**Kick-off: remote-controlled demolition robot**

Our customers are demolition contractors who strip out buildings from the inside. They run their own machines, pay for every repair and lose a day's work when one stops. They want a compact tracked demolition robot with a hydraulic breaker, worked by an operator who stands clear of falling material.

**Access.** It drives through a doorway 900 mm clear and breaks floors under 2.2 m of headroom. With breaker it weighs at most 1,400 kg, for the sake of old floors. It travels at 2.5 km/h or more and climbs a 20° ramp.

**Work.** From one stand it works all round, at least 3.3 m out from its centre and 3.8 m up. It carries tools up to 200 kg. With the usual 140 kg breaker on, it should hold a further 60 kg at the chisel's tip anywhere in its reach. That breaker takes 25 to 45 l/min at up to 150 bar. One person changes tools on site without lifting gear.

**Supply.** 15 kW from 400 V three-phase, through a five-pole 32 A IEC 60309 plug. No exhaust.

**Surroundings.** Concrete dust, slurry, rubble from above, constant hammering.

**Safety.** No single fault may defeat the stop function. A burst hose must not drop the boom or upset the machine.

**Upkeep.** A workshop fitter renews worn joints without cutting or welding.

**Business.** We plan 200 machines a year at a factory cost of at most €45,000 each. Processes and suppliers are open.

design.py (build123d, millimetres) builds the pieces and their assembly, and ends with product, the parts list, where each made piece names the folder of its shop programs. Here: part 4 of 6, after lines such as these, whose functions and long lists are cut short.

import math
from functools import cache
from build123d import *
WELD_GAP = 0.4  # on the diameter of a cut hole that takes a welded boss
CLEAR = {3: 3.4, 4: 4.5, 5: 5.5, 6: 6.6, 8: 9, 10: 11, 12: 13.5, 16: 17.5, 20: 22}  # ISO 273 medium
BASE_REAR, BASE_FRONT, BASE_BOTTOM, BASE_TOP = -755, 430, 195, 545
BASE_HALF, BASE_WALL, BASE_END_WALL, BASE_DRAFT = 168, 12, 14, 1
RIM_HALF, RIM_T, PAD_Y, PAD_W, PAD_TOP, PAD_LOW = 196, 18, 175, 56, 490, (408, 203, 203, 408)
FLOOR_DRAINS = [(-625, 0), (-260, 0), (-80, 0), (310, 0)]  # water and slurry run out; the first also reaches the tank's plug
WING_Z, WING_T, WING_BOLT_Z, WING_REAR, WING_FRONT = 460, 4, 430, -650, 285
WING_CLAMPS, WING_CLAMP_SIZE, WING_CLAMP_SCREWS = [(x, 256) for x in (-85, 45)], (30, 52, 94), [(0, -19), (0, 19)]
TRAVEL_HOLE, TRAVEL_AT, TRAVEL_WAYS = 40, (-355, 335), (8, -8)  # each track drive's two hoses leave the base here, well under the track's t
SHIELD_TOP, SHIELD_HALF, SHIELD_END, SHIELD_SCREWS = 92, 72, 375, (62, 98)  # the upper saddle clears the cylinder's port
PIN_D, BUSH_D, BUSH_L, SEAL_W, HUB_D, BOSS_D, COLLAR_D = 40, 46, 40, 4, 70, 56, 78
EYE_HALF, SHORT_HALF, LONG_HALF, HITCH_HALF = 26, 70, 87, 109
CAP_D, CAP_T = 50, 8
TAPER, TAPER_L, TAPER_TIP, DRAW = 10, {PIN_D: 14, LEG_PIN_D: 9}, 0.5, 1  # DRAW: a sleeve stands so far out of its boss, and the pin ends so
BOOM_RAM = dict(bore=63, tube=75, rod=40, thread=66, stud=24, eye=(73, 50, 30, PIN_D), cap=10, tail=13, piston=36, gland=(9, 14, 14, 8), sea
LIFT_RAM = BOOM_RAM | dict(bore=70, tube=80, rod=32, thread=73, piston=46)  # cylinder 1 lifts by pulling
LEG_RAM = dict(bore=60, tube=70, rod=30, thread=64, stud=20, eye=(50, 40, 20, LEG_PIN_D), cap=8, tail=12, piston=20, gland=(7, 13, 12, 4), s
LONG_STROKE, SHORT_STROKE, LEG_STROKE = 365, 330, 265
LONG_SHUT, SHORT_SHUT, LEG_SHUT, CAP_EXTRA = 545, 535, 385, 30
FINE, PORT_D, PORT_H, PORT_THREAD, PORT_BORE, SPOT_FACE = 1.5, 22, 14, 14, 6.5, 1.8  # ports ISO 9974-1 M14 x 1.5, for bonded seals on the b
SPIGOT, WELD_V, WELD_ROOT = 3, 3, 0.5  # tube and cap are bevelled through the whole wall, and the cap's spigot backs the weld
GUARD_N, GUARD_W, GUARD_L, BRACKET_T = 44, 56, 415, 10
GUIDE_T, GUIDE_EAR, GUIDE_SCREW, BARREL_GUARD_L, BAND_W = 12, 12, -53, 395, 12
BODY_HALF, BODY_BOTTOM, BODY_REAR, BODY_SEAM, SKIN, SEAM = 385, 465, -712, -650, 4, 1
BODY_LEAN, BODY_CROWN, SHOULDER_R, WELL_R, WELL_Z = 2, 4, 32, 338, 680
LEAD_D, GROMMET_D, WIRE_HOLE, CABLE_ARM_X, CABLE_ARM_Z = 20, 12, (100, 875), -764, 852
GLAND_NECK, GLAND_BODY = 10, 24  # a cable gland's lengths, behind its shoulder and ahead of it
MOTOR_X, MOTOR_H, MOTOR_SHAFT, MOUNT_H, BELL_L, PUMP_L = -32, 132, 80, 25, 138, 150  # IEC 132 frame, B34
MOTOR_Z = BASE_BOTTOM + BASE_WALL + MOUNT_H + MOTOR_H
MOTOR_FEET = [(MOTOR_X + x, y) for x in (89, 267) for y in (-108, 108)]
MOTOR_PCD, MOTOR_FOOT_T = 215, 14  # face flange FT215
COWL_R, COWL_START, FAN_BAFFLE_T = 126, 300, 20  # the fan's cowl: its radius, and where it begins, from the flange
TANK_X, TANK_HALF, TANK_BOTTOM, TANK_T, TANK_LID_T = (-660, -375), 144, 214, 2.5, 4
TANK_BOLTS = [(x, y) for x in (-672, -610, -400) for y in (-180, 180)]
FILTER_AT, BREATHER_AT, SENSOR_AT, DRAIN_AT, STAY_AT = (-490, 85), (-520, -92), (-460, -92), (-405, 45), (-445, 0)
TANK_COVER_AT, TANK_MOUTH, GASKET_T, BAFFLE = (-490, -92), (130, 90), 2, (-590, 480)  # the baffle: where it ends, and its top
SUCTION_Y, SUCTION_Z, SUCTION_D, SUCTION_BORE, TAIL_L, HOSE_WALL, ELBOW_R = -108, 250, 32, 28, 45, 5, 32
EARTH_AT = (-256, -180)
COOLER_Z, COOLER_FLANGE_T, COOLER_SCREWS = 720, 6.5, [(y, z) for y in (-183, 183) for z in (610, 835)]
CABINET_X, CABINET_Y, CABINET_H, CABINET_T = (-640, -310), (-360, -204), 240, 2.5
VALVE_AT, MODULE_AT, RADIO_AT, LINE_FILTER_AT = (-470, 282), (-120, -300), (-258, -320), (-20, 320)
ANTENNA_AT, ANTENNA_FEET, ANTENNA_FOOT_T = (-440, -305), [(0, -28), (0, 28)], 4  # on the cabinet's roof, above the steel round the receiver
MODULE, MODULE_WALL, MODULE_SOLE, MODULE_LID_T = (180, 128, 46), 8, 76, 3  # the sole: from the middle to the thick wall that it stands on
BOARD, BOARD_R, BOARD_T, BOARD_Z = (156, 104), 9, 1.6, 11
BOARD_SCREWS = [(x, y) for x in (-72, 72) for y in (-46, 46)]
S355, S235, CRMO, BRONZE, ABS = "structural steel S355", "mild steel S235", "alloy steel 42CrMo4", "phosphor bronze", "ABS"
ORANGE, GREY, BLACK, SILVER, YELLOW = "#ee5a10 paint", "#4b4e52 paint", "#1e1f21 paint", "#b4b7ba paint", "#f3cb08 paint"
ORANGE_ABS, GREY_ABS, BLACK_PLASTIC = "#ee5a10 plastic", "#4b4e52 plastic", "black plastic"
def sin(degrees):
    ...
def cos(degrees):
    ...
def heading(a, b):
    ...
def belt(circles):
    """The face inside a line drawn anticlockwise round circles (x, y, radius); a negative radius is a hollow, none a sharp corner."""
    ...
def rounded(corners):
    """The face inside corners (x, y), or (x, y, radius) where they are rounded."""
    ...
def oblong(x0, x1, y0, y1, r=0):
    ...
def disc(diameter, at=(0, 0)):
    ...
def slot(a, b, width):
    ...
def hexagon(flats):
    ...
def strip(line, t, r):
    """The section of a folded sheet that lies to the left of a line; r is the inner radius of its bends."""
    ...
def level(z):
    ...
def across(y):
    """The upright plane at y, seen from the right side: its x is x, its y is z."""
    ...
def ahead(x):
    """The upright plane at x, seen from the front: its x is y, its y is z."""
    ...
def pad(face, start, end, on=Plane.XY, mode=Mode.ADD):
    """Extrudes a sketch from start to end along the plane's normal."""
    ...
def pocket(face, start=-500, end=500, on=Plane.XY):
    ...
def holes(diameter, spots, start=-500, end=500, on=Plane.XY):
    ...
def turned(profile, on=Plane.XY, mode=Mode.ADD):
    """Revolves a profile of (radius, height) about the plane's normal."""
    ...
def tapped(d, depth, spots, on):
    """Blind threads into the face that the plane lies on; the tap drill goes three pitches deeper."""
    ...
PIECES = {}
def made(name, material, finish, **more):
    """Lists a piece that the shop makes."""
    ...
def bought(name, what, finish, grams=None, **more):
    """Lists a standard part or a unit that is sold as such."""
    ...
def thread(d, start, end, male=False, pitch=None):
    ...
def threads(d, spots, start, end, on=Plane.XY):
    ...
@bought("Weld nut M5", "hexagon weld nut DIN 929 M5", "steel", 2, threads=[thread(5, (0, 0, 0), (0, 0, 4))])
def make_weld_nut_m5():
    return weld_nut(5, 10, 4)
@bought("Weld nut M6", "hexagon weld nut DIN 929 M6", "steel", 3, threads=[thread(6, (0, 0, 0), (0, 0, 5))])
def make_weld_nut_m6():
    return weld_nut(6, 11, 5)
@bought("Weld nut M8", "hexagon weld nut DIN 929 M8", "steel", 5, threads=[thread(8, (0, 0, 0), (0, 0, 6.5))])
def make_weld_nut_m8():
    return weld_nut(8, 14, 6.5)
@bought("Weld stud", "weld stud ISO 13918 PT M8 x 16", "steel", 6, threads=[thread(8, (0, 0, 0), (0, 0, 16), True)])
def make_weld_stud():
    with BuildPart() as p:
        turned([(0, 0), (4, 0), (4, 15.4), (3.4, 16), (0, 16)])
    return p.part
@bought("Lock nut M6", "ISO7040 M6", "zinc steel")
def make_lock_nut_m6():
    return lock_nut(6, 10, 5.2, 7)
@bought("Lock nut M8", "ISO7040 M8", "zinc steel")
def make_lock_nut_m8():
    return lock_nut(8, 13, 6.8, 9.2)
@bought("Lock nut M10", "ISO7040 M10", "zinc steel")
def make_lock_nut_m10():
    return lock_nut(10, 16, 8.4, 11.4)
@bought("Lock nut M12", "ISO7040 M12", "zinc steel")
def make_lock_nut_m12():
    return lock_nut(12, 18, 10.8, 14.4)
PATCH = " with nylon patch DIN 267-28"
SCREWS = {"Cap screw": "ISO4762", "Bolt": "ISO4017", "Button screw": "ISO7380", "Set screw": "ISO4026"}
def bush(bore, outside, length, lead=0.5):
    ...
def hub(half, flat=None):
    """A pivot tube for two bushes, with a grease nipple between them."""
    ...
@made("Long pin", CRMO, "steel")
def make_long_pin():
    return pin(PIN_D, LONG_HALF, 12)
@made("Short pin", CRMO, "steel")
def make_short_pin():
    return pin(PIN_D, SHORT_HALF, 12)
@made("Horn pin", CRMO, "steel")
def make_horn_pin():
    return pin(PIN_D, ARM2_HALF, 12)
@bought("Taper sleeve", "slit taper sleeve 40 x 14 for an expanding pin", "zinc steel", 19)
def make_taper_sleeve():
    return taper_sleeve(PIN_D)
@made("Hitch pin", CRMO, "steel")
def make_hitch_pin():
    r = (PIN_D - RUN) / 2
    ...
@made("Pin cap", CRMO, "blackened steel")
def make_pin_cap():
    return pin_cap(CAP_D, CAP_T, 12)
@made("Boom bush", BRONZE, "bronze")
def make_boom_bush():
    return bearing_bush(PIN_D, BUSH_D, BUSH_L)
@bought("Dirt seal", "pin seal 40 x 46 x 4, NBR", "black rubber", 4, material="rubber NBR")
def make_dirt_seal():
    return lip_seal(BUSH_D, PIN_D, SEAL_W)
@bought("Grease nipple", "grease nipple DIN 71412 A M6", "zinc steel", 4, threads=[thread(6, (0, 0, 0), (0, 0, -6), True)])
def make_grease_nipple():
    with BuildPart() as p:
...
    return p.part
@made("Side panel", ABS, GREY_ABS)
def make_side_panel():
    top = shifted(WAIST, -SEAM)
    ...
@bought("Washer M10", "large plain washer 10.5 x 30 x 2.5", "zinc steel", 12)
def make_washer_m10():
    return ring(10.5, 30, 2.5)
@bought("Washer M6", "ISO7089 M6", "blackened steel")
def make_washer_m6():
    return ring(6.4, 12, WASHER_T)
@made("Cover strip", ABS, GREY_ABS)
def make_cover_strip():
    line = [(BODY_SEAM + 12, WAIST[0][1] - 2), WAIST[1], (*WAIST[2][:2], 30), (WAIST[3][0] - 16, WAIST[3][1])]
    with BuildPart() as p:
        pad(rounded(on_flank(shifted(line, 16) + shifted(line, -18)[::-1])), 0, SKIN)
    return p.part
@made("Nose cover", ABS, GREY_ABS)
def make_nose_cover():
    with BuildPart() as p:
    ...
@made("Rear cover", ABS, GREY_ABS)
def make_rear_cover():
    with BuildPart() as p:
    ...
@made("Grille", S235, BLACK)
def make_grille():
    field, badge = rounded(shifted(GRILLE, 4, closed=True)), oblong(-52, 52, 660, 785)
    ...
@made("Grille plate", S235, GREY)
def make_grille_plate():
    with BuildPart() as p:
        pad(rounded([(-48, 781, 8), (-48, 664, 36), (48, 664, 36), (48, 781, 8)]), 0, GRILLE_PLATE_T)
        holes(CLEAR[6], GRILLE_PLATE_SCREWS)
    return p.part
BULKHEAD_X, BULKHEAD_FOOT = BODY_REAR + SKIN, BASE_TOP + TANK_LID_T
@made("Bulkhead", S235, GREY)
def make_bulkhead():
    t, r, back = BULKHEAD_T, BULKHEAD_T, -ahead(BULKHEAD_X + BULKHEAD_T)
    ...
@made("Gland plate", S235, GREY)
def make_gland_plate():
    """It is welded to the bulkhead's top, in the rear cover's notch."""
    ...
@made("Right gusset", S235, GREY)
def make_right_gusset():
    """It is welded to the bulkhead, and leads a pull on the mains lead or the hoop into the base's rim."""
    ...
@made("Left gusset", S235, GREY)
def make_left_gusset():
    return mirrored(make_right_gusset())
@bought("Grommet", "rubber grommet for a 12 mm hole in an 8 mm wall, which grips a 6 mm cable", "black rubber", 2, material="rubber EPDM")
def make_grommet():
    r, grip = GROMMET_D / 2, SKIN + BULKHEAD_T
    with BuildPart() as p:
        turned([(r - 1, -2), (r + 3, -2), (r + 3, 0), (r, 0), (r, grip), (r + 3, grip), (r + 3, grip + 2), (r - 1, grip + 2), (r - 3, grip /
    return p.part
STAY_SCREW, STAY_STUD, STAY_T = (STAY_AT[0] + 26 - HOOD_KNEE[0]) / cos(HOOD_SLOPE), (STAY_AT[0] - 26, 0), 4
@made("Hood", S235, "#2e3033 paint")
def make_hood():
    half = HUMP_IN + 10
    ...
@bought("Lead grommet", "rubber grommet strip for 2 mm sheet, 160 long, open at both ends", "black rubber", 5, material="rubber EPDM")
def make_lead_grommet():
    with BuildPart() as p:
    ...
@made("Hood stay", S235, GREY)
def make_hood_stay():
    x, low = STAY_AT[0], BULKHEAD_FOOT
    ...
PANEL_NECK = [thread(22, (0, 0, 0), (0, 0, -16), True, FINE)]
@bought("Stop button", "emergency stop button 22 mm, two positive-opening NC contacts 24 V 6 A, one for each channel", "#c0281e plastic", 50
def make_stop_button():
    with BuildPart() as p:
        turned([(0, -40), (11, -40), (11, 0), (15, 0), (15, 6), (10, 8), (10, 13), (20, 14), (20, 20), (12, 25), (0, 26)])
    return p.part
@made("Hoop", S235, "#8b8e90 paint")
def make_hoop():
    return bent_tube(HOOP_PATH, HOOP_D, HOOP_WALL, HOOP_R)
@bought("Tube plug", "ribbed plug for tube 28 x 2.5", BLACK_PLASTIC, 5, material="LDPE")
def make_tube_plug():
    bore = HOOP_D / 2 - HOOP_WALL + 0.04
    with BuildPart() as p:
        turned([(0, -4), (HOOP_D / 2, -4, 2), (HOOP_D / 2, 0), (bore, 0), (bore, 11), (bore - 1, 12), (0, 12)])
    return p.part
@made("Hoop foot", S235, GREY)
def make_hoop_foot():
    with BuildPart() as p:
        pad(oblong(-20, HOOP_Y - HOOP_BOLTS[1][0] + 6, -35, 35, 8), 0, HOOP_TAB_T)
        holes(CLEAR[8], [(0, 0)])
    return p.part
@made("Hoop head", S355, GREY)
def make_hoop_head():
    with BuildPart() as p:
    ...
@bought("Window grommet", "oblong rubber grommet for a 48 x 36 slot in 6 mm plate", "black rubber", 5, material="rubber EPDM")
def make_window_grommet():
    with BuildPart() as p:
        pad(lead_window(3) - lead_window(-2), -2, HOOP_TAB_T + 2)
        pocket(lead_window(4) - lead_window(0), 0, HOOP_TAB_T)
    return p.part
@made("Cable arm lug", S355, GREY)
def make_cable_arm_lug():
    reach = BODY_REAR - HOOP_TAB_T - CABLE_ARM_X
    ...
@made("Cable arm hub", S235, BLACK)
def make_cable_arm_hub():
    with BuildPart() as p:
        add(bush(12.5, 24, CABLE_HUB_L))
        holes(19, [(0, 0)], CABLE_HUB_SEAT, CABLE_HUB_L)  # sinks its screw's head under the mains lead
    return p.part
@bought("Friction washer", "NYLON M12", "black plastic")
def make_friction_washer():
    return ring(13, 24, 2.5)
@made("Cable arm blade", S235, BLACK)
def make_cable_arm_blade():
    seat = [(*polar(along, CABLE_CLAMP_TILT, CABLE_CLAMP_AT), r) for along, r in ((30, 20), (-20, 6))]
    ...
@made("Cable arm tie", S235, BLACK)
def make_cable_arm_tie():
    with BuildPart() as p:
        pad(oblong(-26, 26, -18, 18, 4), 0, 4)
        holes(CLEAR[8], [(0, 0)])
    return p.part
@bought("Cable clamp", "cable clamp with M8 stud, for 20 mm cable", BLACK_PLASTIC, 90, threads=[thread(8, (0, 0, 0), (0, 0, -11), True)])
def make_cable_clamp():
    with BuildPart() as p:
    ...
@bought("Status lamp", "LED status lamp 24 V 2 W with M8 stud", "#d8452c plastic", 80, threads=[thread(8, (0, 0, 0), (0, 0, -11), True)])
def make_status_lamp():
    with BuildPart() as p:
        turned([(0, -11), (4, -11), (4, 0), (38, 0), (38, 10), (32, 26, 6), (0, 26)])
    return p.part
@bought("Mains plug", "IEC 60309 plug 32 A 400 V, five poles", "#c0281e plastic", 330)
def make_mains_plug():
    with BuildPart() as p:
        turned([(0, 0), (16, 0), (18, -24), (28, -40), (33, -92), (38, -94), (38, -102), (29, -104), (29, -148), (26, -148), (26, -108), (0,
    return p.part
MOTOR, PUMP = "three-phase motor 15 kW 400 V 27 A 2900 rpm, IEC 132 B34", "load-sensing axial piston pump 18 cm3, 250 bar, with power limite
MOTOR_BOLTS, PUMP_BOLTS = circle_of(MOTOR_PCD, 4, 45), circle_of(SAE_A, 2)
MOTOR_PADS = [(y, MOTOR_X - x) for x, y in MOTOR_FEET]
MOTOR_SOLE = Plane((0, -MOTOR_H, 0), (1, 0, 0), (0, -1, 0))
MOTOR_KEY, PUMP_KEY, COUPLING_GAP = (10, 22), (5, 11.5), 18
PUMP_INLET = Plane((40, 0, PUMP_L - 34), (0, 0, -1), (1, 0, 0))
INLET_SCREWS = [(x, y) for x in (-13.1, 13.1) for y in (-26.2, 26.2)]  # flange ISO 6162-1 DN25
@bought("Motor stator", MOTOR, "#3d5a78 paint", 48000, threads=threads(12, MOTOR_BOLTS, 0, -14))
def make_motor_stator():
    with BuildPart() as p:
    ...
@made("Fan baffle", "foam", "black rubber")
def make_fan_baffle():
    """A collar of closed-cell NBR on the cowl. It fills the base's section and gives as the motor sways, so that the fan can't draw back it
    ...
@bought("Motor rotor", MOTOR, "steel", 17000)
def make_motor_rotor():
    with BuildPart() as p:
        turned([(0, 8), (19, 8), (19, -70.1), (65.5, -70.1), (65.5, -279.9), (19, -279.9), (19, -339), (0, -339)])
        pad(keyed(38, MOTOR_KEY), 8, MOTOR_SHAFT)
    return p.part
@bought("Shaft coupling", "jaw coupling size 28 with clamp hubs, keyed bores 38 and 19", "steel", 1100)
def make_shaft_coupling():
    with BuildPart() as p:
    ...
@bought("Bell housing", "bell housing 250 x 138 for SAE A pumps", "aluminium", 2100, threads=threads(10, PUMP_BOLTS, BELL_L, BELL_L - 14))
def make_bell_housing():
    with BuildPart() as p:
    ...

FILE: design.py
@bought("Pump", PUMP, BLACK, 11500, threads=threads(10, INLET_SCREWS, 0, -16, PUMP_INLET))
def make_pump():
    with BuildPart() as p:
        pad(belt([(53, 0, 13), (0, 0, 50), (-53, 0, 13), (0, 0, 50)]), 0, 12)
        turned([(0, -6), (41.25, -6), (41.25, 12), (0, 12)])
        pad(oblong(-40, 40, -62, 62, 22), 12, PUMP_L - 40)
        pad(oblong(-40, 40, -66, 66, 10), PUMP_L - 40, PUMP_L)
        pad(oblong(-22, 22, 60, 92, 4), 20, 90)  # pressure and flow regulator
        holes(CLEAR[10], PUMP_BOLTS, 0, 12)
        holes(19.2, [(0, 0)], -6, 90)
        holes(25, [(0, 0)], -24, 0, PUMP_INLET)
        holes(10, INLET_SCREWS, -16, 0, PUMP_INLET)
    return p.part


@bought("Pump shaft", PUMP, "steel", 300)
def make_pump_shaft():
    with BuildPart() as p:
        pad(disc(19), -7, 89.9)
        pad(keyed(19, PUMP_KEY), MOTOR_SHAFT + COUPLING_GAP - BELL_L, -7)
    return p.part

@bought("Motor mount", "rubber mount 50 x 25, M10 stud and M10 thread", "black rubber", 110, threads=[thread(10, (0, 0, MOUNT_H), (0, 0, MOUNT_H + 28), True), thread(10, (0, 0, 0), (0, 0, 15))])
def make_motor_mount():
    with BuildPart() as p:
        turned([(5, 0), (25, 0), (25, MOUNT_H), (5, MOUNT_H), (5, MOUNT_H + 28), (0, MOUNT_H + 28), (0, 15), (5, 15)])
    return p.part


@made("Tank bottom", S235, GREY)
def make_tank_bottom():
    with BuildPart() as p:
        pad(strip([(TANK_X[0], TANK_BOTTOM), (TANK_X[1], TANK_BOTTOM), (TANK_X[1], BASE_TOP)], TANK_T, TANK_T), TANK_T - TANK_HALF, TANK_HALF - TANK_T, Plane.XZ)
        holes(SUCTION_D + WELD_GAP, [(SUCTION_Y, SUCTION_Z)], -600, 0, Plane.YZ)
        holes(PORT_THREAD + 1, FLOOR_DRAINS[:1])
    return p.part


@made("Tank side", S235, GREY)
def make_tank_side():
    with BuildPart() as p:
        pad(rounded([(TANK_X[0], TANK_BOTTOM), (TANK_X[1], TANK_BOTTOM, 2 * TANK_T), (TANK_X[1], BASE_TOP), (TANK_X[0], BASE_TOP)]), 0, TANK_T)
    return p.part


@made("Tank back", S235, GREY)
def make_tank_back():
    with BuildPart() as p:
        pad(oblong(TANK_T - TANK_HALF, TANK_HALF - TANK_T, TANK_BOTTOM + TANK_T, BASE_TOP), 0, TANK_T)
    return p.part


@made("Tank baffle", S235, GREY)
def make_tank_baffle():
    front, floor = TANK_X[1] - TANK_T, TANK_BOTTOM + TANK_T
    with BuildPart() as p:
        pad(rounded([(BAFFLE[0], floor), (front - 8, floor), (front, floor + 8), (front, BAFFLE[1]), (*BAFFLE, 20)]), 0, TANK_T)  # the returning oil goes round its end
    return p.part


def hose_tail(start):
    """The profile of a beaded spigot for DN32 hose, which ends TAIL_L high."""
    r, bore = SUCTION_D / 2, SUCTION_BORE / 2
    return [(bore, start), (r, start), (r, TAIL_L - 9), (r + 1, TAIL_L - 8), (r + 1, TAIL_L - 5), (r - 0.5, TAIL_L), (bore, TAIL_L)]


@made("Suction stub", S235, GREY)
def make_suction_stub():
    with BuildPart() as p:
        turned(hose_tail(-TANK_T - 4))
    return p.part


ELBOW_OUT = -SUCTION_Y - PUMP_INLET.origin.X
ELBOW_TAIL_X, HOSE_START = MOTOR_X - BELL_L - PUMP_INLET.origin.Z + ELBOW_R, 8


@bought("Suction elbow", "flange elbow ISO 6162-1 DN25 with O-ring and beaded tail for DN32 hose", "zinc steel", 650)
def make_suction_elbow():
    bend = Axis((ELBOW_R, 0, ELBOW_OUT - ELBOW_R), (0, 1, 0))
    with BuildPart() as p:
        pad(oblong(-25, 25, -37, 37, 11), 0, 14)
        pad(disc(SUCTION_D), 14, bend.position.Z)
        holes(SUCTION_BORE, [(0, 0)])
        revolve(level(bend.position.Z) * (disc(SUCTION_D) - disc(SUCTION_BORE)), bend, 90)
        turned(hose_tail(0), Plane((ELBOW_R, 0, ELBOW_OUT), z_dir=(1, 0, 0)))
        holes(CLEAR[10], INLET_SCREWS, 0, 14)
    return p.part


@bought("Suction hose", "moulded suction hose DN32, NBR with a wire helix; its loop takes up the power pack's sway", "black rubber", 420, material="rubber NBR")
def make_suction_hose():
    section = disc(SUCTION_D + 2 * HOSE_WALL) - disc(SUCTION_D)
    middle = Axis((ELBOW_TAIL_X + TAIL_L + 5, SUCTION_Y, (MOTOR_Z + SUCTION_Z) / 2), (0, 1, 0))
    with BuildPart() as p:
        for start, z in ((ELBOW_TAIL_X, MOTOR_Z), (TANK_X[1], SUCTION_Z)):
            pad(Pos(SUCTION_Y, z) * section, start + HOSE_START, middle.position.X, Plane.YZ)
        revolve(ahead(middle.position.X) * Pos(SUCTION_Y, MOTOR_Z) * section, middle, 180)
    return p.part


@bought("Hose clip", "stainless band clip 12 x 0.7 with buckle, for a 42 mm hose", "steel", 12, flexible=True)
def make_hose_clip():
    r = SUCTION_D / 2 + HOSE_WALL
    with BuildPart() as p:
        pad(disc(2 * r + 1.4) + oblong(-6, 6, r - 1, r + 2) - disc(2 * r), 0, BAND_W)
    return p.part


@bought("Drain plug", "magnetic screw plug DIN 908 M14 x 1.5 with bonded seal", "zinc steel", 20, threads=PORT_STUD)
def make_drain_plug():
    with BuildPart() as p:
        turned([(0, -STUD_L), (PORT_THREAD / 2, -STUD_L), (PORT_THREAD / 2, 0), (9.5, 0), (9.5, 4), (0, 4)])
        pocket(hexagon(6), -3, 4)
    return p.part


NECK_H = 14


@made("Breather neck", S235, GREY, threads=[thread(22, (0, 0, NECK_H), (0, 0, 0), pitch=FINE)])
def make_breather_neck():
    return bush(22, 34, NECK_H)


FILTER_SCREWS, FILTER_FLANGE_T = [(FILTER_AT[0] + x, FILTER_AT[1]) for x in (-48, 48)], 6.5
TANK_COVER_SCREWS = [(TANK_COVER_AT[0] + x * (TANK_MOUTH[0] / 2 + 10), TANK_COVER_AT[1] + y * (TANK_MOUTH[1] / 2 + 10)) for x in (-1, 0, 1) for y in (-1, 1)]
TANK_COVER_Z = BASE_TOP + TANK_LID_T + 0.8 * GASKET_T  # the gasket is squeezed by a fifth


def tank_mouth(more):
    x, y = (size / 2 + more for size in TANK_MOUTH)
    return Pos(*TANK_COVER_AT) * oblong(-x, x, -y, y, 20 - more / 2)


@made("Tank lid", S235, GREY)
def make_tank_lid():
    with BuildPart() as p:
        pad(oblong(BULKHEAD_X + 8, TANK_X[1] + 6, -RIM_HALF, RIM_HALF, 8), 0, TANK_LID_T)
        holes(CLEAR[8], TANK_BOLTS)
        holes(66, [FILTER_AT])
        holes(PORT_THREAD + 1, [DRAIN_AT])
        pocket(tank_mouth(0))
    return p.part


@made("Tank cover", S235, GREY)
def make_tank_cover():
    with BuildPart() as p:
        pad(tank_mouth(20), 0, TANK_LID_T)
        holes(CLEAR[8], TANK_COVER_SCREWS)
        holes(23, [BREATHER_AT])
        holes(PORT_THREAD + 1, [SENSOR_AT])
    return p.part


@made("Tank gasket", "rubber NBR", "black rubber")
def make_tank_gasket():
    with BuildPart() as p:
        pad(tank_mouth(20) - tank_mouth(0), 0, GASKET_T)
        holes(CLEAR[8], TANK_COVER_SCREWS)
    return p.part


@bought("Return filter", "tank-top return filter 10 micron, 60 l/min, with its flange seal", "aluminium", 1100)
def make_return_filter():
    with BuildPart() as p:
        turned([(0, -190), (32, -190), (32.5, 0), (38, 0), (38, 62), (30, 70), (0, 70)])
        pad(belt([(48, 0, 11), (0, 0, 42), (-48, 0, 11), (0, 0, 42)]), 0, FILTER_FLANGE_T)
        holes(CLEAR[8], [(-48, 0), (48, 0)], 0, FILTER_FLANGE_T)
    return p.part


@bought("Breather", "tank breather with dipstick and seal, M22 x 1.5", BLACK_PLASTIC, 90, threads=[thread(22, (0, 0, 0), (0, 0, -12), True, FINE)])
def make_breather():
    with BuildPart() as p:
        turned([(0, -120), (3, -120), (3, -12), (11, -12), (11, 0), (17, 0), (17, 14), (27, 16), (27, 44), (22, 48), (0, 48)])
    return p.part


@bought("Oil sensor", "oil level and temperature sensor with seal, M14 x 1.5", "brass", 80, threads=[thread(PORT_THREAD, (0, 0, 0), (0, 0, -10), True, FINE)])
def make_oil_sensor():
    with BuildPart() as p:
        turned([(0, -120), (4, -120), (4, -10), (PORT_THREAD / 2, -10), (PORT_THREAD / 2, 30), (0, 30)])
        pad(hexagon(19), 0, 10)
    return p.part


@bought("Oil cooler", "air-blast oil cooler 5 kW with fan 24 V 90 W and a terminal box", "#26282b paint", 7500)
def make_oil_cooler():
    with BuildPart() as p:
        pad(oblong(-170, 170, -140, 138, 4), 0, 62)
        extrude([oblong(-193, 193, z - COOLER_Z - 15, z - COOLER_Z + 15, 6) for _, z in COOLER_SCREWS[:2]], COOLER_FLANGE_T, dir=(0, 0, 1))
        turned([(0, 62), (132, 62), (124, 92), (118, 92), (118, 70), (52, 70), (52, 118), (0, 118)])
        extrude([level(74) * Rot(0, 0, a) * oblong(50, 114, -20, 20, 8) for a in range(0, 360, 60)], 4, dir=(0, 0, 1))
        extrude([oblong(-150, 150, y, y + 5) for y in range(-120, 120, 12)], 8, mode=Mode.SUBTRACT)
        holes(CLEAR[8], [(y, z - COOLER_Z) for y, z in COOLER_SCREWS], 0, COOLER_FLANGE_T)
    return p.part


@bought("Chassis valve", "six-section load-sensing proportional valve, 24 V, with load-holding checks, relief and dump valve", "#2b2d30 steel", 14000)
def make_chassis_valve():
    with BuildPart() as p:
        valve_stack()
        pad(oblong(-40, 40, -53, -45), -24, VALVE_L + 24)
        holes(CLEAR[8], [(y, VALVE_L / 2 + x) for x, y in VALVE_FEET], 45, 53, Plane.XZ)
    return p.part


@bought("Line filter", "pressure filter 10 micron, 315 bar", "aluminium", 2400, threads=threads(8, [(-22, 0), (22, 0)], 0, 16))
def make_line_filter():
    with BuildPart() as p:
        pad(oblong(-38, 38, -36, 36, 8), 0, 84)
        turned([(0, 36), (32, 36), (32, 118, 12), (0, 118)], Plane.YZ.shift_origin((0, 0, 44)))
        holes(8, [(-22, 0), (22, 0)], 0, 16)
    return p.part


# ---------------------------------------------------------------- electrics

CABINET_MID = (sum(CABINET_X) / 2, WING_Z + CABINET_H / 2)
CABINET_BACK = across(CABINET_Y[1] - CABINET_T)  # the inner face that carries the gear
GEAR_AT = {"Circuit breaker": (-585, 560), "Contactor": (-528, 560), "Power supply": (-463, 560), "Soft starter": (-390, 570)}
GEAR_SIZE = {"Circuit breaker": (54, 90, 75), "Contactor": (55, 120, 105), "Soft starter": (70, 150, 118), "Power supply": (60, 125, 112)}
ISOLATOR_AT, MAINS_GLAND_AT, END_GLANDS = (-550, -315), (-550, 674), [(-256, 600), (-322, 672)]
DOOR_SCREW_Z, DOOR_GAP, DOOR_T, ISOLATOR_BLOCK, EARTH_STUD = 70, 4, 2, (48, 36), (-424, 674)
DOOR_SCREWS = [(x, CABINET_MID[1] + z) for x in (CABINET_X[0] + 14, CABINET_X[1] - 14) for z in (-DOOR_SCREW_Z, DOOR_SCREW_Z)]


def gear_screws(name):
    x, z = GEAR_AT[name]
    return [(x, z + s * (GEAR_SIZE[name][1] / 2 + 7)) for s in (-1, 1)]


@made("Cabinet", S235, "#c9cbc8 paint")
def make_cabinet():
    top = WING_Z + CABINET_H
    with BuildPart() as p:
        pad(strip([(CABINET_Y[0], WING_Z), (CABINET_Y[1], WING_Z), (CABINET_Y[1], top), (CABINET_Y[0], top)], CABINET_T, CABINET_T), *CABINET_X, Plane.YZ)
        holes(CLEAR[6], CABINET_SCREWS, WING_Z, WING_Z + 5)
        holes(CLEAR[5], [at for name in GEAR_AT for at in gear_screws(name)], -5, 1, CABINET_BACK)
        holes(22.3, [ISOLATOR_AT], top - 5, top)
        holes(32.5, [MAINS_GLAND_AT], -5, 1, CABINET_BACK)
    return p.part


def cabinet_end(glands):
    half, depth = CABINET_H / 2 - CABINET_T - 0.2, CABINET_Y[1] - CABINET_Y[0] - CABINET_T - 1.5
    with BuildPart() as p:
        pad(strip([(26, 0), (0, 0), (0, depth)][::-1], CABINET_T, CABINET_T), -half, half)
        holes(CLEAR[5], [(14, -DOOR_SCREW_Z), (14, DOOR_SCREW_Z)], -5, 5, Plane.XZ)
        for y, z in glands:
            holes(32.5, [(y - CABINET_Y[0], CABINET_MID[1] - z)], -1, 5, Plane.YZ)
    return p.part


@made("Cabinet rear end", S235, "#c9cbc8 paint")
def make_cabinet_rear_end():
    return cabinet_end([])


@made("Cabinet front end", S235, "#c9cbc8 paint")
def make_cabinet_front_end():
    return cabinet_end(END_GLANDS)


DOOR = oblong(*CABINET_X, WING_Z + 0.5, WING_Z + CABINET_H, 3)


@made("Cabinet door", S235, "#c9cbc8 paint")
def make_cabinet_door():
    with BuildPart() as p:
        pad(DOOR, 0, DOOR_T)
        holes(CLEAR[5], DOOR_SCREWS)
    return p.part


@made("Door gasket", "foam", "black rubber")
def make_door_gasket():
    with BuildPart() as p:
        pad(DOOR, -1.5 * DOOR_GAP, 0)  # closed-cell EPDM, squeezed by a third when the door seats on its nuts
        pocket(oblong(CABINET_X[0] + 28, CABINET_X[1] - 28, WING_Z + 12, WING_Z + CABINET_H - 12, 6))
        holes(12.5, DOOR_SCREWS)
    return p.part


def switchgear(name):
    w, h, d = GEAR_SIZE[name]
    with BuildPart() as p:
        pad(oblong(-w / 2, w / 2, -h / 2, h / 2, 2), 0, d - 25)
        pad(oblong(-w / 2, w / 2, 22 - h / 2, h / 2 - 22, 2), d - 25, d)
        pad(oblong(-10, 10, -h / 2 - 14, h / 2 + 14, 3), 0, 4)
        holes(CLEAR[5], [(0, s * (h / 2 + 7)) for s in (-1, 1)], 0, 4)
    return p.part


@bought("Circuit breaker", "three-pole motor circuit breaker 32 A 400 V, with a 4 A fuse for the power supply", "#70757a plastic", 420)
def make_circuit_breaker():
    return switchgear("Circuit breaker")


@bought("Contactor", "contactor 32 A AC-3 with overload and phase-sequence relay, coil 24 V", "#70757a plastic", 750)
def make_contactor():
    return switchgear("Contactor")


@bought("Soft starter", "soft starter 15 kW 400 V 32 A", "#70757a plastic", 1200)
def make_soft_starter():
    return switchgear("Soft starter")


@bought("Power supply", "power supply 400 V to 24 V 20 A with fuse", "aluminium", 1100)
def make_power_supply():
    return switchgear("Power supply")


ISOLATOR = "lockable rotary isolator switch 40 A 400 V, three poles, for a 22 mm hole, with a shaft extension"
ISOLATOR_RISE = 50  # its handle stands just under the hatch


@bought("Isolator", ISOLATOR, "#c0281e plastic", 90, threads=PANEL_NECK)
def make_isolator():
    with BuildPart() as p:
        turned([(0, -16), (11, -16), (11, 0), (18, 0), (18, ISOLATOR_RISE), (30, ISOLATOR_RISE), (30, ISOLATOR_RISE + 8), (0, ISOLATOR_RISE + 8)])
        pad(oblong(-26, 26, -6, 6, 3), ISOLATOR_RISE + 8, ISOLATOR_RISE + 28)
    return p.part


@bought("Isolator block", ISOLATOR, "#70757a plastic", 130, threads=[thread(22, (0, 0, 0), (0, 0, 16), pitch=FINE)])
def make_isolator_block():
    half = ISOLATOR_BLOCK[0] / 2
    with BuildPart() as p:
        pad(oblong(-half, half, -half, half, 3), 0, ISOLATOR_BLOCK[1])
        holes(22, [(0, 0)], 0, 16)
    return p.part


LUG_T, LUG_L = 2, 32


@bought("Earth lug", "crimped ring terminal M8 for 6 mm2, with toothed washer", "zinc steel", 6)
def make_earth_lug():
    with BuildPart() as p:
        pad(belt([(0, 0, 8), (16, 0, 4)]), 0, LUG_T)
        pad(oblong(14, LUG_L, -4, 4), 0, 8)
        holes(8.4, [(0, 0)])
    return p.part


@bought("Cable gland", "cable gland M32 x 1.5 with strain relief, its insert to suit its cables", BLACK_PLASTIC, 25, threads=[thread(32, (0, 0, 0), (0, 0, -GLAND_NECK), True, FINE)])
def make_cable_gland():
    with BuildPart() as p:
        turned([(0, -GLAND_NECK), (16, -GLAND_NECK), (16, 0), (17, 0), (17, 18), (13, GLAND_BODY), (0, GLAND_BODY)])
        pad(hexagon(36), 0, 6)
        holes(LEAD_D + 1, [(0, 0)])
    return p.part


@bought("Gland nut", "gland lock nut M32 x 1.5", "brass", 20, threads=[thread(32, (0, 0, 0), (0, 0, 5), pitch=FINE)])
def make_gland_nut():
    with BuildPart() as p:
        pad(hexagon(38), 0, 5)
        holes(32, [(0, 0)])
    return p.part


RADIO_SOCKET = (0, -20, 120)  # the top of its antenna connector


@bought("Radio receiver", "industrial radio receiver 2.4 GHz, CAN, 24 V, with a TNC connector for an external antenna, a two-channel safety relay and a second socket for the stop loop", BLACK_PLASTIC, 450, threads=threads(6, [(0, -22), (0, 22)], 0, 10))
def make_radio_receiver():
    with BuildPart() as p:
        pad(oblong(-18, 18, -36, 36, 6), 0, 100)
        pad(disc(14, RADIO_SOCKET[:2]), 100, RADIO_SOCKET[2])
        holes(6, [(0, -22), (0, 22)], 0, 10)
    return p.part


@bought("Antenna", "external stub antenna 2.4 GHz, IP67, on a foot for two M8 studs, with a coaxial lead and a TNC plug", BLACK_PLASTIC, 70)
def make_antenna():
    with BuildPart() as p:
        pad(slot(*ANTENNA_FEET, 26), 0, ANTENNA_FOOT_T)
        turned([(0, 0), (13, 0), (13, 22), (7, 28), (6, 60, 4), (0, 60)])
        holes(CLEAR[8], ANTENNA_FEET)
    return p.part


MODULE_LID_SCREWS = [(x, y) for x in (-MODULE[0] / 2 + 6, MODULE[0] / 2 - 6) for y in (-MODULE[1] / 2 + 6, MODULE[1] / 2 - 6)]
# One cable for each socket. Along the module: the socket, and the middle of its header on the board; then the socket's thread
MODULE_SOCKETS = {"bus": (-68, -56, 20), "supply": (-36, -35, 20), "fan": (-4, -14, 20), "valve": (32, 18, 24), "stop": (68, 53, 20)}
SOCKET_Z, SOCKET_L, HEADER_Y, MODULE_FLOOR, BOARD_POST = 28, 22, -41, 4, (68, 41)  # the board lies only on four corner posts, which begin here
SOCKET_RUN_OUT = 4  # the sockets' threads go on so far behind the wall, clear through the pocket's round corners
FOAM_T, REBATE_W, REBATE_DEEP = 3, 3.5, 2


def module_mouth(more):
    x, y = (size / 2 - MODULE_WALL + more for size in MODULE[:2])
    return oblong(-x, x, -y, y, 12 + more)


def module_wells():
    """Half the length and width of the two pockets that leave the posts standing."""
    x, y = (size / 2 - MODULE_WALL for size in MODULE[:2])
    return [(BOARD_POST[0], y), (x, BOARD_POST[1])]


@made("Module housing", "aluminium 6061-T6", "#55585c paint")
def make_module_housing():
    x, y = MODULE[0] / 2, MODULE[1] / 2
    with BuildPart() as p:
        pad(oblong(-x, x, -y, MODULE_SOLE, 8), 0, MODULE[2])
        pocket(module_mouth(0), BOARD_Z, MODULE[2])
        pocket(module_mouth(REBATE_W), MODULE[2] - REBATE_DEEP, MODULE[2])
        for long, wide in module_wells():
            pocket(oblong(-long, long, -wide, wide, 9), MODULE_FLOOR, BOARD_Z)
        tapped(4, 10, MODULE_LID_SCREWS, level(MODULE[2]))
        tapped(3, 7.5, BOARD_SCREWS, level(BOARD_Z))
        tapped(6, 14, [(x, -z) for x, z in MODULE_FEET], Plane((0, MODULE_SOLE, 0), (1, 0, 0), (0, 1, 0)))
        for along, _, d in MODULE_SOCKETS.values():
            holes(d, [(along, SOCKET_Z)], y - MODULE_WALL - SOCKET_RUN_OUT, y, Plane.XZ)
    return p.part


@made("Module lid", "aluminium 5052-H32", "#55585c paint")
def make_module_lid():
    with BuildPart() as p:
        pad(oblong(-MODULE[0] / 2, MODULE[0] / 2, -MODULE[1] / 2, MODULE[1] / 2, 8), 0, MODULE_LID_T)
        holes(CLEAR[4], MODULE_LID_SCREWS)
    return p.part


@made("Module gasket", "foam", "black rubber")
def make_module_gasket():
    with BuildPart() as p:
        pad(module_mouth(REBATE_W - 0.3) - module_mouth(0), 0, FOAM_T)  # closed-cell EPDM, squeezed by a third
    return p.part


@made("Control board", "FR4", "green")
def make_control_board():
    with BuildPart() as p:
        pad(oblong(-BOARD[0] / 2, BOARD[0] / 2, -BOARD[1] / 2, BOARD[1] / 2, BOARD_R), 0, BOARD_T)
        holes(3.2, BOARD_SCREWS)
    return p.part


def round_socket(d):
    r = d / 2
    with BuildPart() as p:
        turned([(0, -MODULE_WALL), (r, -MODULE_WALL), (r, 0), (r + 2, 0), (r + 2, 16), (r - 3, SOCKET_L), (0, SOCKET_L)])
    return p.part


@bought("Module socket", "keyed circular socket with plug, 8 poles 13 A, M20 x 1.5, IP67", BLACK_PLASTIC, 45, threads=[thread(20, (0, 0, 0), (0, 0, -MODULE_WALL), True, FINE)])
def make_module_socket():
    return round_socket(20)


@bought("Valve socket", "keyed circular socket with plug, 24 poles 5 A, M24 x 1.5, IP67", BLACK_PLASTIC, 60, threads=[thread(24, (0, 0, 0), (0, 0, -MODULE_WALL), True, FINE)])
def make_valve_socket():
    return round_socket(24)


# ---------------------------------------------------------------- putting it together

places, bodies, joins, order = {}, {"chassis": []}, [], []
joints, loops, stops, couples, drives = [], [], [], [], []
UP, DOWN, OUT = (0, 0, 1), (0, 0, -1), (1, 0, 0)
FLIP, SIDE = Rot(180, 0, 0), Location(Plane.XZ)
ACROSS = [0, -1, 0]  # a positive turn about it lifts the boom
RAM_HELD = "load"  # such a hinge is moved, held and stopped by the cylinder whose loop it lies in


def point(frame, *at):
    return [round(v, 3) for v in (frame * Pos(*at)).position]


def direction(frame, way):
    return [round(v, 5) for v in ((frame * Pos(*way)).position - frame.position).normalized()]


def frame_at(origin, x, z):
    return Location(Plane(origin, x, z))


def sided(s, at, w):
    """The place of a turned piece that points outward, w from the middle on side s."""
    return Pos(*at, s * w) * (FLIP if s < 0 else Location())


def laid(s, w, t):
    """The place of a plate, t thick, whose inner face lies w from the middle on side s."""
    return Pos(0, 0, w if s > 0 else -w - t)

class Unit:
    """A sub-assembly on one body: its copies, their joins, and the order in which they go in."""

    def __init__(self, name, body, frame=Location()):
        self.name, self.body, self.frame, self.steps = name, body, frame, []

    def copy(self, piece, at, body=None, **joined):
        places.setdefault(piece, []).append(self.frame * at)
        name = f"{piece}-{len(places[piece])}"
        bodies.setdefault(body or self.body, []).append(name)
        for kind, others in joined.items():
            joins.extend([name, other, kind] for other in ([others] if isinstance(others, str) else others))
        return name

    def step(self, names, way, travel, frame=None):
        """travel: a length along way, or the moves of a way in that isn't straight, from its place outward."""
        way_in = {"path": travel} if isinstance(travel, list) else {"from": direction(frame or self.frame, way), "travel": travel}
        self.steps.append({"put": names, **(way_in if self.steps else {})})

    def put(self, piece, at=Location(), way=UP, travel=60, body=None, **joined):
        """Adds one copy, which comes from way in its own coordinates."""
        name = self.copy(piece, at, body, **joined)
        self.step([name], way, travel, self.frame * at)
        return name

    def stretch(self, piece, at, how="opened", body=None, **joined):
        """Adds a ring or band that has no straight way in."""
        # Only guide and back-up rings are opened; seals and O-rings are stretched or folded into their grooves
        self.steps.append({"put": [name := self.copy(piece, at, body, **joined)], "in_place": how})
        return name

    def screws(self, kind, face, spots, height=0, body=None, travel=None, lock=PATCH):
        """Adds screws whose heads bear height above a face."""
        PIECES[kind] = {"bought": f"{SCREWS[kind.rpartition(' ')[0]]} {kind.rpartition(' ')[2]}{lock}", "finish": "blackened steel" if kind.startswith(("Bolt M12x25", "Bolt M12x40", "Button", "Set")) else "zinc steel"}
        face = face.location if isinstance(face, Plane) else face
        names = [self.copy(kind, face * Pos(*at, height), body) for at in spots]
        self.step(names, UP, travel or int(kind.rpartition("x")[2]) + 4, self.frame * face)
        return names

    def fit(self, other, way, travel):
        """Adds a sub-assembly, which comes from way in its own frame."""
        order.append({"group": other.name, "steps": other.steps})
        self.step(["@" + other.name], way, travel, other.frame)

    def pin(self, piece, frame, half, body, side=1, travel=None, grips=None):
        """Pushes an expanding pin through, and locks each end with a sleeve, a cap and a bolt. grips: two plates that are held only by the sleeves wedged into them."""
        boom, horn = piece in ("Long pin", "Short pin", "Horn pin"), piece == "Horn pin"
        taper, cap, seat, bolt = ("Taper sleeve", "Pin cap", CAP_T - 2, "Bolt M12x25") if boom else ("Leg taper sleeve", "Leg pin cap", 4, "Bolt M8x16")
        frame, outer = self.frame.inverse() * frame, (SHORT_HALF if horn else half) + DRAW
        name = self.put(piece, frame, (0, 0, side), travel or 2 * half + 8, body)
        for s in (1, -1):
            self.put(taper, frame * sided(s, (0, 0), half + DRAW), UP, 20, body, press=grips[s] if grips else [])
            if horn:
                self.put("Guard washer", frame * sided(s, (0, 0), half + DRAW), UP, 10, body)
            self.put(cap, frame * sided(s, (0, 0), outer), UP, 30 if boom else 10, body)
            self.screws("Bolt M12x40" if horn else bolt, frame * sided(s, (0, 0), outer + seat), [(0, 0)], body=body)
        return name

    def mount(self, piece, nut, at, t, travel=44):
        """Puts a threaded neck through a sheet, t thick, and locks it with a nut."""
        self.put(piece, at, UP, travel)
        self.put(nut, at * Pos(0, 0, -t) * FLIP, UP, travel)

    def stand(self, piece, face, spots, height=0, travel=18, **joined):
        """Adds nuts or studs that stand height above a face; a negative height hangs them under it."""
        face = face.location if isinstance(face, Plane) else face
        names = [self.copy(piece, face * Pos(*at, height) * (FLIP if height < 0 else Location()), **joined) for at in spots]
        self.step(names, DOWN if height < 0 else UP, travel, self.frame * face)

    def bushes(self, hub, at, half, nipple):
        """Presses two bushes and their dirt seals into a hub, and screws in its nipple."""
        for s in (1, -1):
            self.put("Boom bush", sided(s, at, half - SEAL_W - 1 - BUSH_L), UP, 50, press=hub)
            self.put("Dirt seal", sided(s, at, half - SEAL_W - 1), UP, 10, press=hub)
        self.put("Grease nipple", Pos(*at) * Rot(0, 0, nipple) * Location(ahead(HUB_D / 2)), UP, 8)


def hinge(name, on, moves, at, axis, limits=None, **more):
    joints.append({"name": name, "type": "hinge", "on": on, "moves": moves, "at": at, "axis": axis, **({"range": limits} if limits else {}), **more})


def cylinder(name, plane, base, end, side, on, to, swing):
    """A cylinder between two pins of a plane; side says where its guard lies, swing how far it turns on its base pin."""
    leg, short, lift = name.endswith("leg cylinder"), name in ("cylinder 3", "cylinder 4"), name == "cylinder 1"
    ram, size = (LEG_RAM, "Leg") if leg else (LIFT_RAM if lift else BOOM_RAM, "Boom")
    kind, stroke, shut = ("Leg", LEG_STROKE, LEG_SHUT) if leg else ("Short", SHORT_STROKE, SHORT_SHUT) if short else ("Long", LONG_STROKE, LONG_SHUT)
    extra, length = CAP_EXTRA * lift, math.dist(base, end)
    kind, bore_size = ("Lift", "Lift") if lift else (kind, size)
    frame = plane * Pos(*base) * Rot(0, 0, heading(base, end)) * frame_at((0, 0, 0), (0, side, 0), OUT)
    mouth, radius = floor_of(ram) - SPIGOT + extra, ram["tube"] / 2
    tube_end, rod_foot = mouth + tube_length(ram, stroke), length - ram["eye"][2] - rod_length(ram, shut)
    bush_piece, bush_l = ("Leg bush", LEG_BUSH_L) if leg else ("Boom bush", BUSH_L)

    def line_eye(unit, at, eye_copy):
        unit.put(bush_piece, at * Pos(0, 0, -bush_l / 2), UP, 50, press=eye_copy)
        for s in () if leg else (1, -1):
            unit.put("Dirt seal", at * sided(s, (0, 0), bush_l / 2), UP, 10, press=eye_copy)

    barrel = Unit(name, name + " barrel", frame)
    tube_copy = barrel.put(f"{kind} barrel", Pos(0, 0, mouth))
    cap = barrel.put("Deep end cap" if extra else f"{size} end cap", Pos(0, 0, mouth), DOWN, 10, weld=tube_copy)
    eyes = [frame_at((0, 0, 0), UP, (0, -1, 0)), frame_at((0, 0, length), DOWN, (0, -1 if leg else 1, 0))]
    nipple = Location(across(-ram["eye"][0] / 2))
    eye_copy = barrel.put(f"{size} eye", eyes[0], (-1, 0, 0), 10, weld=cap)
    hoses = (UP if name == "cylinder 3" else DOWN, DOWN)  # the way that each port's hose leaves
    barrel.ports = [frame_at((s * (radius - SPOT_FACE), 0, mouth + z), way, (s, 0, 0)) for s, z, way in zip((1 if lift else -1, -1), port_heights(ram, stroke), hoses)]
    for port in barrel.ports:
        barrel.put("Port boss", port, UP, 10, weld=tube_copy)
    if name in ("cylinder 2", "cylinder 3"):
        shin = Unit(name + " guard", barrel.body, frame * Pos(0, 0, tube_end - 4 - GUIDE_T))
        shin.put("Barrel guard", Pos(0, 0, GUIDE_T) * Location(ahead(radius)), (0, -1, 0), GUIDE_T + 2, weld=shin.put("Guard guide", clamp=tube_copy))
        barrel.fit(shin, UP, BARREL_GUARD_L + 10)
        barrel.screws("Cap screw M6x25", frame.inverse() * shin.frame * Location(across(-GUIDE_EAR)), [(GUIDE_SCREW, GUIDE_T / 2)])
        barrel.stretch("Guard band", Pos(0, 0, tube_end + 12 - BARREL_GUARD_L), "wound", clamp=tube_copy)
    for z in SHIELD_SCREWS if leg else [SADDLE_Z] * (name == "cylinder 4"):
        barrel.put(f"{size} saddle", Pos(0, 0, z), OUT, 30, clamp=tube_copy)
        barrel.put(f"{size} U-bolt", Pos(0, 0, z), (-1, 0, 0), 90)
        barrel.stand("Lock nut M6", Pos(0, 0, z) * Location(ahead(SADDLE_SEAT)), u_bolt_legs(ram))
    line_eye(barrel, eyes[0], eye_copy)
    barrel.put("Grease nipple", eyes[0] * nipple, UP, 8)

    ram_rod = Unit(name + " rod", name + " rod", frame)
    rod_copy = ram_rod.put(f"{kind} rod", Pos(0, 0, rod_foot))
    eye_copy = ram_rod.put(f"{size} eye", eyes[1], (-1, 0, 0), 10, weld=rod_copy)
    if not leg and not extra:
        ram_rod.put("Rod bracket", Pos(0, 0, length + BRACKET_Z - BRACKET_T / 2), DOWN, 480, weld=[rod_copy])
    line_eye(ram_rod, eyes[1], eye_copy)

    gland_foot = tube_end - sum(ram["gland"][:3])
    head = Unit(name + " gland", name + " barrel", frame * Pos(0, 0, gland_foot))
    gland_copy = head.put(f"{bore_size} gland")
    head.stretch(f"{bore_size} rod guide", Pos(0, 0, rod_guide_at(ram) + 0.1))
    head.stretch(f"{bore_size} rod seal", Pos(0, 0, rod_seal_at(ram) + ram["seal"][1] - ram["seal"][2]))
    head.put(f"{bore_size} wiper", Pos(0, 0, sum(ram["gland"]) - WIPER[1]), UP, 10, press=gland_copy)
    head.stretch(f"{bore_size} O-ring", Pos(0, 0, ram["gland"][0] + 4))
    head.stretch(f"{bore_size} back-up ring", Pos(0, 0, ram["gland"][0] + 6))
    ram_rod.fit(head, DOWN, stroke + 100)
    ram_rod.stretch(f"{size} stud ring", Pos(0, 0, rod_foot + ram["tail"] + ram["piston"] - 1.5))
    piston_copy = ram_rod.put(f"{bore_size} piston", Pos(0, 0, rod_foot + ram["tail"]), DOWN, 50)
    ram_rod.stretch(f"{bore_size} piston seal", Pos(0, 0, rod_foot + ram["tail"] + PISTON_SEAL[2]))
    ram_rod.stretch(f"{bore_size} guide ring", Pos(0, 0, rod_foot + ram["tail"] + GUIDE_RING[2]))
    ram_rod.put(f"{size} piston nut", Pos(0, 0, rod_foot + ram["tail"] - ram["stud"] / 2), DOWN, 20)
    barrel.fit(ram_rod, UP, stroke + 100)
    # The machine's weight loads only a leg's base port, and a raised leg's own weight the other; an arm that swings past its upright or hanging point loads both in turn
    for piece, port in zip(("Burst valve", "Hose elbow" if leg else "Burst valve"), barrel.ports):
        barrel.put(piece, port * Pos(0, 0, PORT_H), UP, STUD_L + 2)
    if name in ("cylinder 2", "cylinder 3"):
        barrel.put("Rod guard", Pos(0, 0, length) * Location(ahead(GUARD_N)), (0, 1, 0), GUARD_L, ram_rod.body)
        barrel.screws("Button screw M6x16", Pos(0, 0, length) * Location(ahead(GUARD_N + 5)), [(y, BRACKET_Z) for y in BRACKET_SCREWS], body=ram_rod.body)
    barrel.put("Grease nipple", eyes[1] * nipple, UP, 8, ram_rod.body)

    axis, limits = direction(plane, UP), [round(shut + extra - length, 2), round(shut + extra + stroke - length, 2)]
    hinge(name + " pivot", on, barrel.body, point(frame, 0, 0, 0), axis, swing, holds_by=RAM_HELD)
    barrel.slide = {"name": name, "type": "slide", "on": barrel.body, "moves": ram_rod.body, "at": point(frame, 0, 0, tube_end), "axis": direction(frame, UP), "range": limits}
    joints.append(barrel.slide)
    stops.extend([{"joint": name, "at": limits[0], "between": [rod_copy, cap]}, {"joint": name, "at": limits[1], "between": [piston_copy, gland_copy]}])
    loops.append({"between": [ram_rod.body, to], "at": point(frame, 0, 0, length), "axis": axis})
    barrel.by, barrel.length, barrel.rod = [tube_copy, piston_copy], length, ram_rod.body
    return barrel


def drive(joint, by, rated, speed):
    """rated at 200 bar; the peak is at the boost of 250."""
    # The track and slew motors have spring brakes; a cylinder's brake is the load-holding check in its valve section
    drives.append({"joint": joint, "by": by, "rated": rated, "peak": round(rated * 1.25), "speed": speed, "brake": True})


def module(name, body, frame):
    """A control module: z from its back to its lid, y down."""
    box = Unit(name, body, frame)
    box.put("Module housing")
    box.board = box.put("Control board", Pos(0, 0, BOARD_Z), UP, 50)
    box.screws("Cap screw M3x8", level(BOARD_Z + BOARD_T), BOARD_SCREWS)
    for use, (x, *_) in MODULE_SOCKETS.items():
        box.put("Valve socket" if use == "valve" else "Module socket", frame_at((x, -MODULE[1] / 2, SOCKET_Z), OUT, (0, -1, 0)), UP, 12)
    box.put("Module gasket", Pos(0, 0, MODULE[2] - REBATE_DEEP), UP, 10)
    box.put("Module lid", Pos(0, 0, MODULE[2]), UP, 10)
    box.screws("Cap screw M4x12", level(MODULE[2] + MODULE_LID_T), MODULE_LID_SCREWS)
    return box


robot = Unit("robot", "chassis")
robot.put("Base")

# Power pack
POWER = frame_at((MOTOR_X, 0, MOTOR_Z), (0, -1, 0), (-1, 0, 0))
pack = Unit("power pack", "chassis", POWER)
pack.step([stator := pack.copy("Motor stator", Location()), rotor := pack.copy("Motor rotor", Location(), "pump shaft")], UP, 0)
coupling = pack.put("Shaft coupling", Pos(0, 0, MOTOR_SHAFT), UP, 50, "pump shaft", clamp=rotor)
pack.put("Bell housing", Location(), UP, BELL_L)
pack.screws("Bolt M12x30", level(14), MOTOR_BOLTS)
pack.step([pack.copy("Pump", Pos(0, 0, BELL_L)), pack.copy("Pump shaft", Pos(0, 0, BELL_L), "pump shaft", clamp=coupling)], UP, 50)
pack.screws("Cap screw M10x25", level(BELL_L + 12), PUMP_BOLTS)
elbow = pack.put("Suction elbow", Pos(0, 0, BELL_L) * PUMP_INLET.location, UP, 20)
pack.screws("Cap screw M10x25", Pos(0, 0, BELL_L) * PUMP_INLET.location, INLET_SCREWS, 14)
for x, y in MOTOR_FEET:
    pack.put("Motor mount", POWER.inverse() * Pos(x, y, BASE_BOTTOM + BASE_WALL), DOWN, 30)
pack.stand("Lock nut M10", MOTOR_SOLE, MOTOR_PADS, -MOTOR_FOOT_T, 16)
pack.put("Fan baffle", Pos(0, 0, -COWL_START - 1) * Rot(0, 180, 0), UP, 90, glue=stator)
robot.fit(pack, (0, 1, 0), 360)
robot.screws("Bolt M10x25", Pos(0, 0, BASE_BOTTOM) * FLIP, MOTOR_FEET)
hinge("pump", "chassis", "pump shaft", point(POWER, 0, 0, 0), [1, 0, 0])
drives.append({"joint": "pump", "by": [stator, rotor], "rated": 49, "peak": 120, "speed": 17400})

tank = Unit("tank", "chassis")
bottom = tank.put("Tank bottom")
back = tank.put("Tank back", Location(ahead(TANK_X[0])), DOWN, 10, weld=bottom)
walls = [tank.put("Tank side", SIDE * laid(s, TANK_HALF - TANK_T, TANK_T), (0, 0, s), 10, weld=[bottom, back]) for s in (1, -1)]
tank.put("Tank baffle", SIDE * Pos(0, 0, -TANK_T / 2), (0, 1, 0), 340, weld=bottom)
stub = tank.put("Suction stub", frame_at((TANK_X[1], SUCTION_Y, SUCTION_Z), UP, OUT), UP, 10, weld=bottom)
TANK_DRAIN = Pos(*FLOOR_DRAINS[0], TANK_BOTTOM) * FLIP
tank.put("Port boss", TANK_DRAIN, UP, 10, weld=bottom)
tank_lid = Unit("tank lid", "chassis")
lid = tank_lid.put("Tank lid", Pos(0, 0, BASE_TOP), weld=[bottom, back, *walls])
for piece, spots in (("Weld stud", [*FILTER_SCREWS, STAY_STUD, *TANK_COVER_SCREWS]), ("Port boss", [DRAIN_AT])):
    tank_lid.stand(piece, level(BULKHEAD_FOOT), spots, weld=lid)
tank.fit(tank_lid, UP, 20)
tank.put("Drain plug", TANK_DRAIN * Pos(0, 0, PORT_H), UP, STUD_L + 2)
tank.put("Return filter", Pos(*FILTER_AT, BULKHEAD_FOOT), UP, 200)
tank.stand("Lock nut M8", level(BULKHEAD_FOOT), FILTER_SCREWS, FILTER_FLANGE_T)
tank.put("Tank gasket", Pos(0, 0, BULKHEAD_FOOT), UP, 20)
tank_cover = Unit("tank cover", "chassis", Pos(0, 0, TANK_COVER_Z + TANK_LID_T))
lid = tank_cover.put("Tank cover", Pos(0, 0, -TANK_LID_T))
for piece, at in (("Breather neck", BREATHER_AT), ("Port boss", SENSOR_AT)):
    tank_cover.put(piece, Pos(*at), UP, 10, weld=lid)
tank.fit(tank_cover, UP, 20)
tank.stand("Lock nut M8", tank_cover.frame, TANK_COVER_SCREWS)
tank.put("Breather", tank_cover.frame * Pos(*BREATHER_AT, NECK_H), UP, 145)
tank.put("Oil sensor", tank_cover.frame * Pos(*SENSOR_AT, PORT_H), UP, 135)
tank.put("Hose elbow", Pos(*DRAIN_AT, BULKHEAD_FOOT + PORT_H), UP, STUD_L + 2)
robot.fit(tank, UP, 350)
robot.screws("Bolt M8x16", level(BULKHEAD_FOOT), TANK_BOLTS[4:])
hose = robot.stretch("Suction hose", Location(), "threaded", clamp=[stub, elbow])  # it is bent onto its two tails
for x, z in ((TANK_X[1], SUCTION_Z), (ELBOW_TAIL_X, MOTOR_Z)):
    robot.stretch("Hose clip", Location(ahead(x + 2 * HOSE_START)) * Pos(SUCTION_Y, z), clamp=hose)

for s in (1, -1):
    robot.put("Hose bushing", SIDE * sided(s, TRAVEL_AT, TRAVEL_WALL), UP, 20, press="Base-1")

# Wings, with what stands on them
right_wing = Unit("right wing", "chassis")
right_wing.stand("Weld nut M6", SIDE_PLANE, FLANK_SCREWS, -SKIN - WING_T, weld=right_wing.put("Right wing"))
robot.fit(right_wing, (0, -1, 0), 60)
robot.screws("Bolt M10x20", across(-PAD_Y - WING_T), WING_BOLTS)
left_wing = Unit("left wing", "chassis")
LEFT_FLANK = frame_at((0, BODY_HALF, BODY_BOTTOM), OUT, (0, -cos(BODY_LEAN), -sin(BODY_LEAN)))
left_wing.stand("Weld nut M8", level(WING_Z), VALVE_SCREWS, -WING_T, weld=(deck := left_wing.put("Left wing")))
left_wing.stand("Weld nut M6", LEFT_FLANK, FLANK_SCREWS, SKIN + WING_T, weld=deck)
left_wing.stand("Weld nut M6", level(WING_Z), WING_CLAMP_HOLES, -WING_T, weld=deck)
robot.fit(left_wing, (0, 1, 0), 60)
robot.screws("Bolt M10x20", Pos(0, PAD_Y + WING_T) * Rot(0, 0, 180) * SIDE, [(-x, z) for x, z in WING_BOLTS])
UNDER_WING = Pos(0, 0, WING_Z - WING_T) * FLIP
chassis_valve = Unit("chassis valve", "chassis", frame_at((VALVE_AT[0] - VALVE_L / 2, VALVE_AT[1], WING_Z + 53), (0, 1, 0), OUT))
robot.put("Chassis valve", chassis_valve.frame, (0, 1, 0), 100)
robot.screws("Cap screw M8x20", level(WING_Z + 8), VALVE_SCREWS)
chassis_module = module("chassis module", "chassis", frame_at((*MODULE_AT, WING_Z + MODULE_SOLE), (-1, 0, 0), (0, -1, 0)))
robot.fit(chassis_module, (0, -1, 0), 100)
robot.screws("Button screw M6x16", UNDER_WING, [(MODULE_AT[0] - x, y - MODULE_AT[1]) for x, y in MODULE_FEET])
robot.put("Radio receiver", Pos(*RADIO_AT, WING_Z), UP, 100)
robot.screws("Button screw M6x12", UNDER_WING, [(RADIO_AT[0], y - RADIO_AT[1]) for y in (-22, 22)])
robot.put("Line filter", Pos(*LINE_FILTER_AT, WING_Z), UP, 100)
robot.screws("Button screw M8x16", UNDER_WING, [(LINE_FILTER_AT[0] + x, -LINE_FILTER_AT[1]) for x in (-22, 22)])
robot.stand("Wing clamp", level(WING_Z), WING_CLAMPS, travel=100)
robot.screws("Cap screw M6x110", level(WING_Z + WING_CLAMP_SIZE[2]), WING_CLAMP_HOLES)

cabinet = Unit("cabinet", "chassis")
shell_copy = cabinet.put("Cabinet")
cabinet.stand("Weld nut M6", level(WING_Z), CABINET_SCREWS, CABINET_T, [[0, 0, 10], [0, -160, 0]], weld=shell_copy)
for piece, x, turn, spots in (("Cabinet rear end", CABINET_X[0], 0, DOOR_SCREWS[:2]), ("Cabinet front end", CABINET_X[1], 180, DOOR_SCREWS[2:])):
    end = cabinet.put(piece, Pos(x, CABINET_Y[0], CABINET_MID[1]) * Rot(0, turn, 0), (0, -1, 0), 160, weld=shell_copy)
    cabinet.stand("Weld nut M5", across(CABINET_Y[0]), spots, weld=end)
cabinet.stand("Weld nut M5", CABINET_BACK, [at for gear_name in GEAR_AT for at in gear_screws(gear_name)], -CABINET_T, weld=shell_copy)
ANTENNA = Pos(*ANTENNA_AT, WING_Z + CABINET_H)
cabinet.stand("Weld stud", ANTENNA, ANTENNA_FEET, weld=shell_copy)
cabinet.put("Antenna", ANTENNA, UP, 20)
cabinet.stand("Lock nut M8", ANTENNA, ANTENNA_FEET, ANTENNA_FOOT_T)
EARTH_SEATS = [CABINET_BACK.location * Pos(*EARTH_STUD) * Rot(0, 0, 180), Location(across(CABINET_Y[1])) * Pos(*EARTH_STUD) * FLIP]
for seat in EARTH_SEATS:  # their feet are left bare
    cabinet.put("Weld stud", seat, UP, 18, weld=shell_copy)
    cabinet.put("Earth lug", seat, UP, 18)
    cabinet.put("Lock nut M8", seat * Pos(0, 0, LUG_T), UP, 18)
GLANDS = [Location(across(CABINET_Y[1])) * Pos(*MAINS_GLAND_AT) * FLIP, *(Location(ahead(CABINET_X[1])) * Pos(*at) for at in END_GLANDS)]
for at, travel in zip(GLANDS, (170, 44, 44)):
    cabinet.mount("Cable gland", "Gland nut", at, CABINET_T, travel)
cabinet.mount("Isolator", "Isolator block", Pos(*ISOLATOR_AT, WING_Z + CABINET_H), CABINET_T)
for gear_name, at in GEAR_AT.items():
    cabinet.put(gear_name, Location(CABINET_BACK) * Pos(*at), UP, 160)
    cabinet.screws("Button screw M5x12", CABINET_BACK, gear_screws(gear_name), 4)
door = Unit("cabinet door", "chassis", Location(across(CABINET_Y[0] - DOOR_GAP)))
door.put("Door gasket", Location(), DOWN, 10, glue=door.put("Cabinet door"))
cabinet.fit(door, UP, 10)
cabinet.screws("Button screw M5x8", door.frame, DOOR_SCREWS, DOOR_T)
robot.fit(cabinet, UP, 150)
robot.screws("Button screw M6x12", UNDER_WING, [(x, -y) for x, y in CABINET_SCREWS])
BASE_EARTH = Pos(*EARTH_AT, BASE_TOP) * Rot(0, 0, 180)
robot.put("Earth lug", BASE_EARTH, UP, 10)
robot.screws("Bolt M8x16", BASE_EARTH, [(0, 0)], LUG_T)
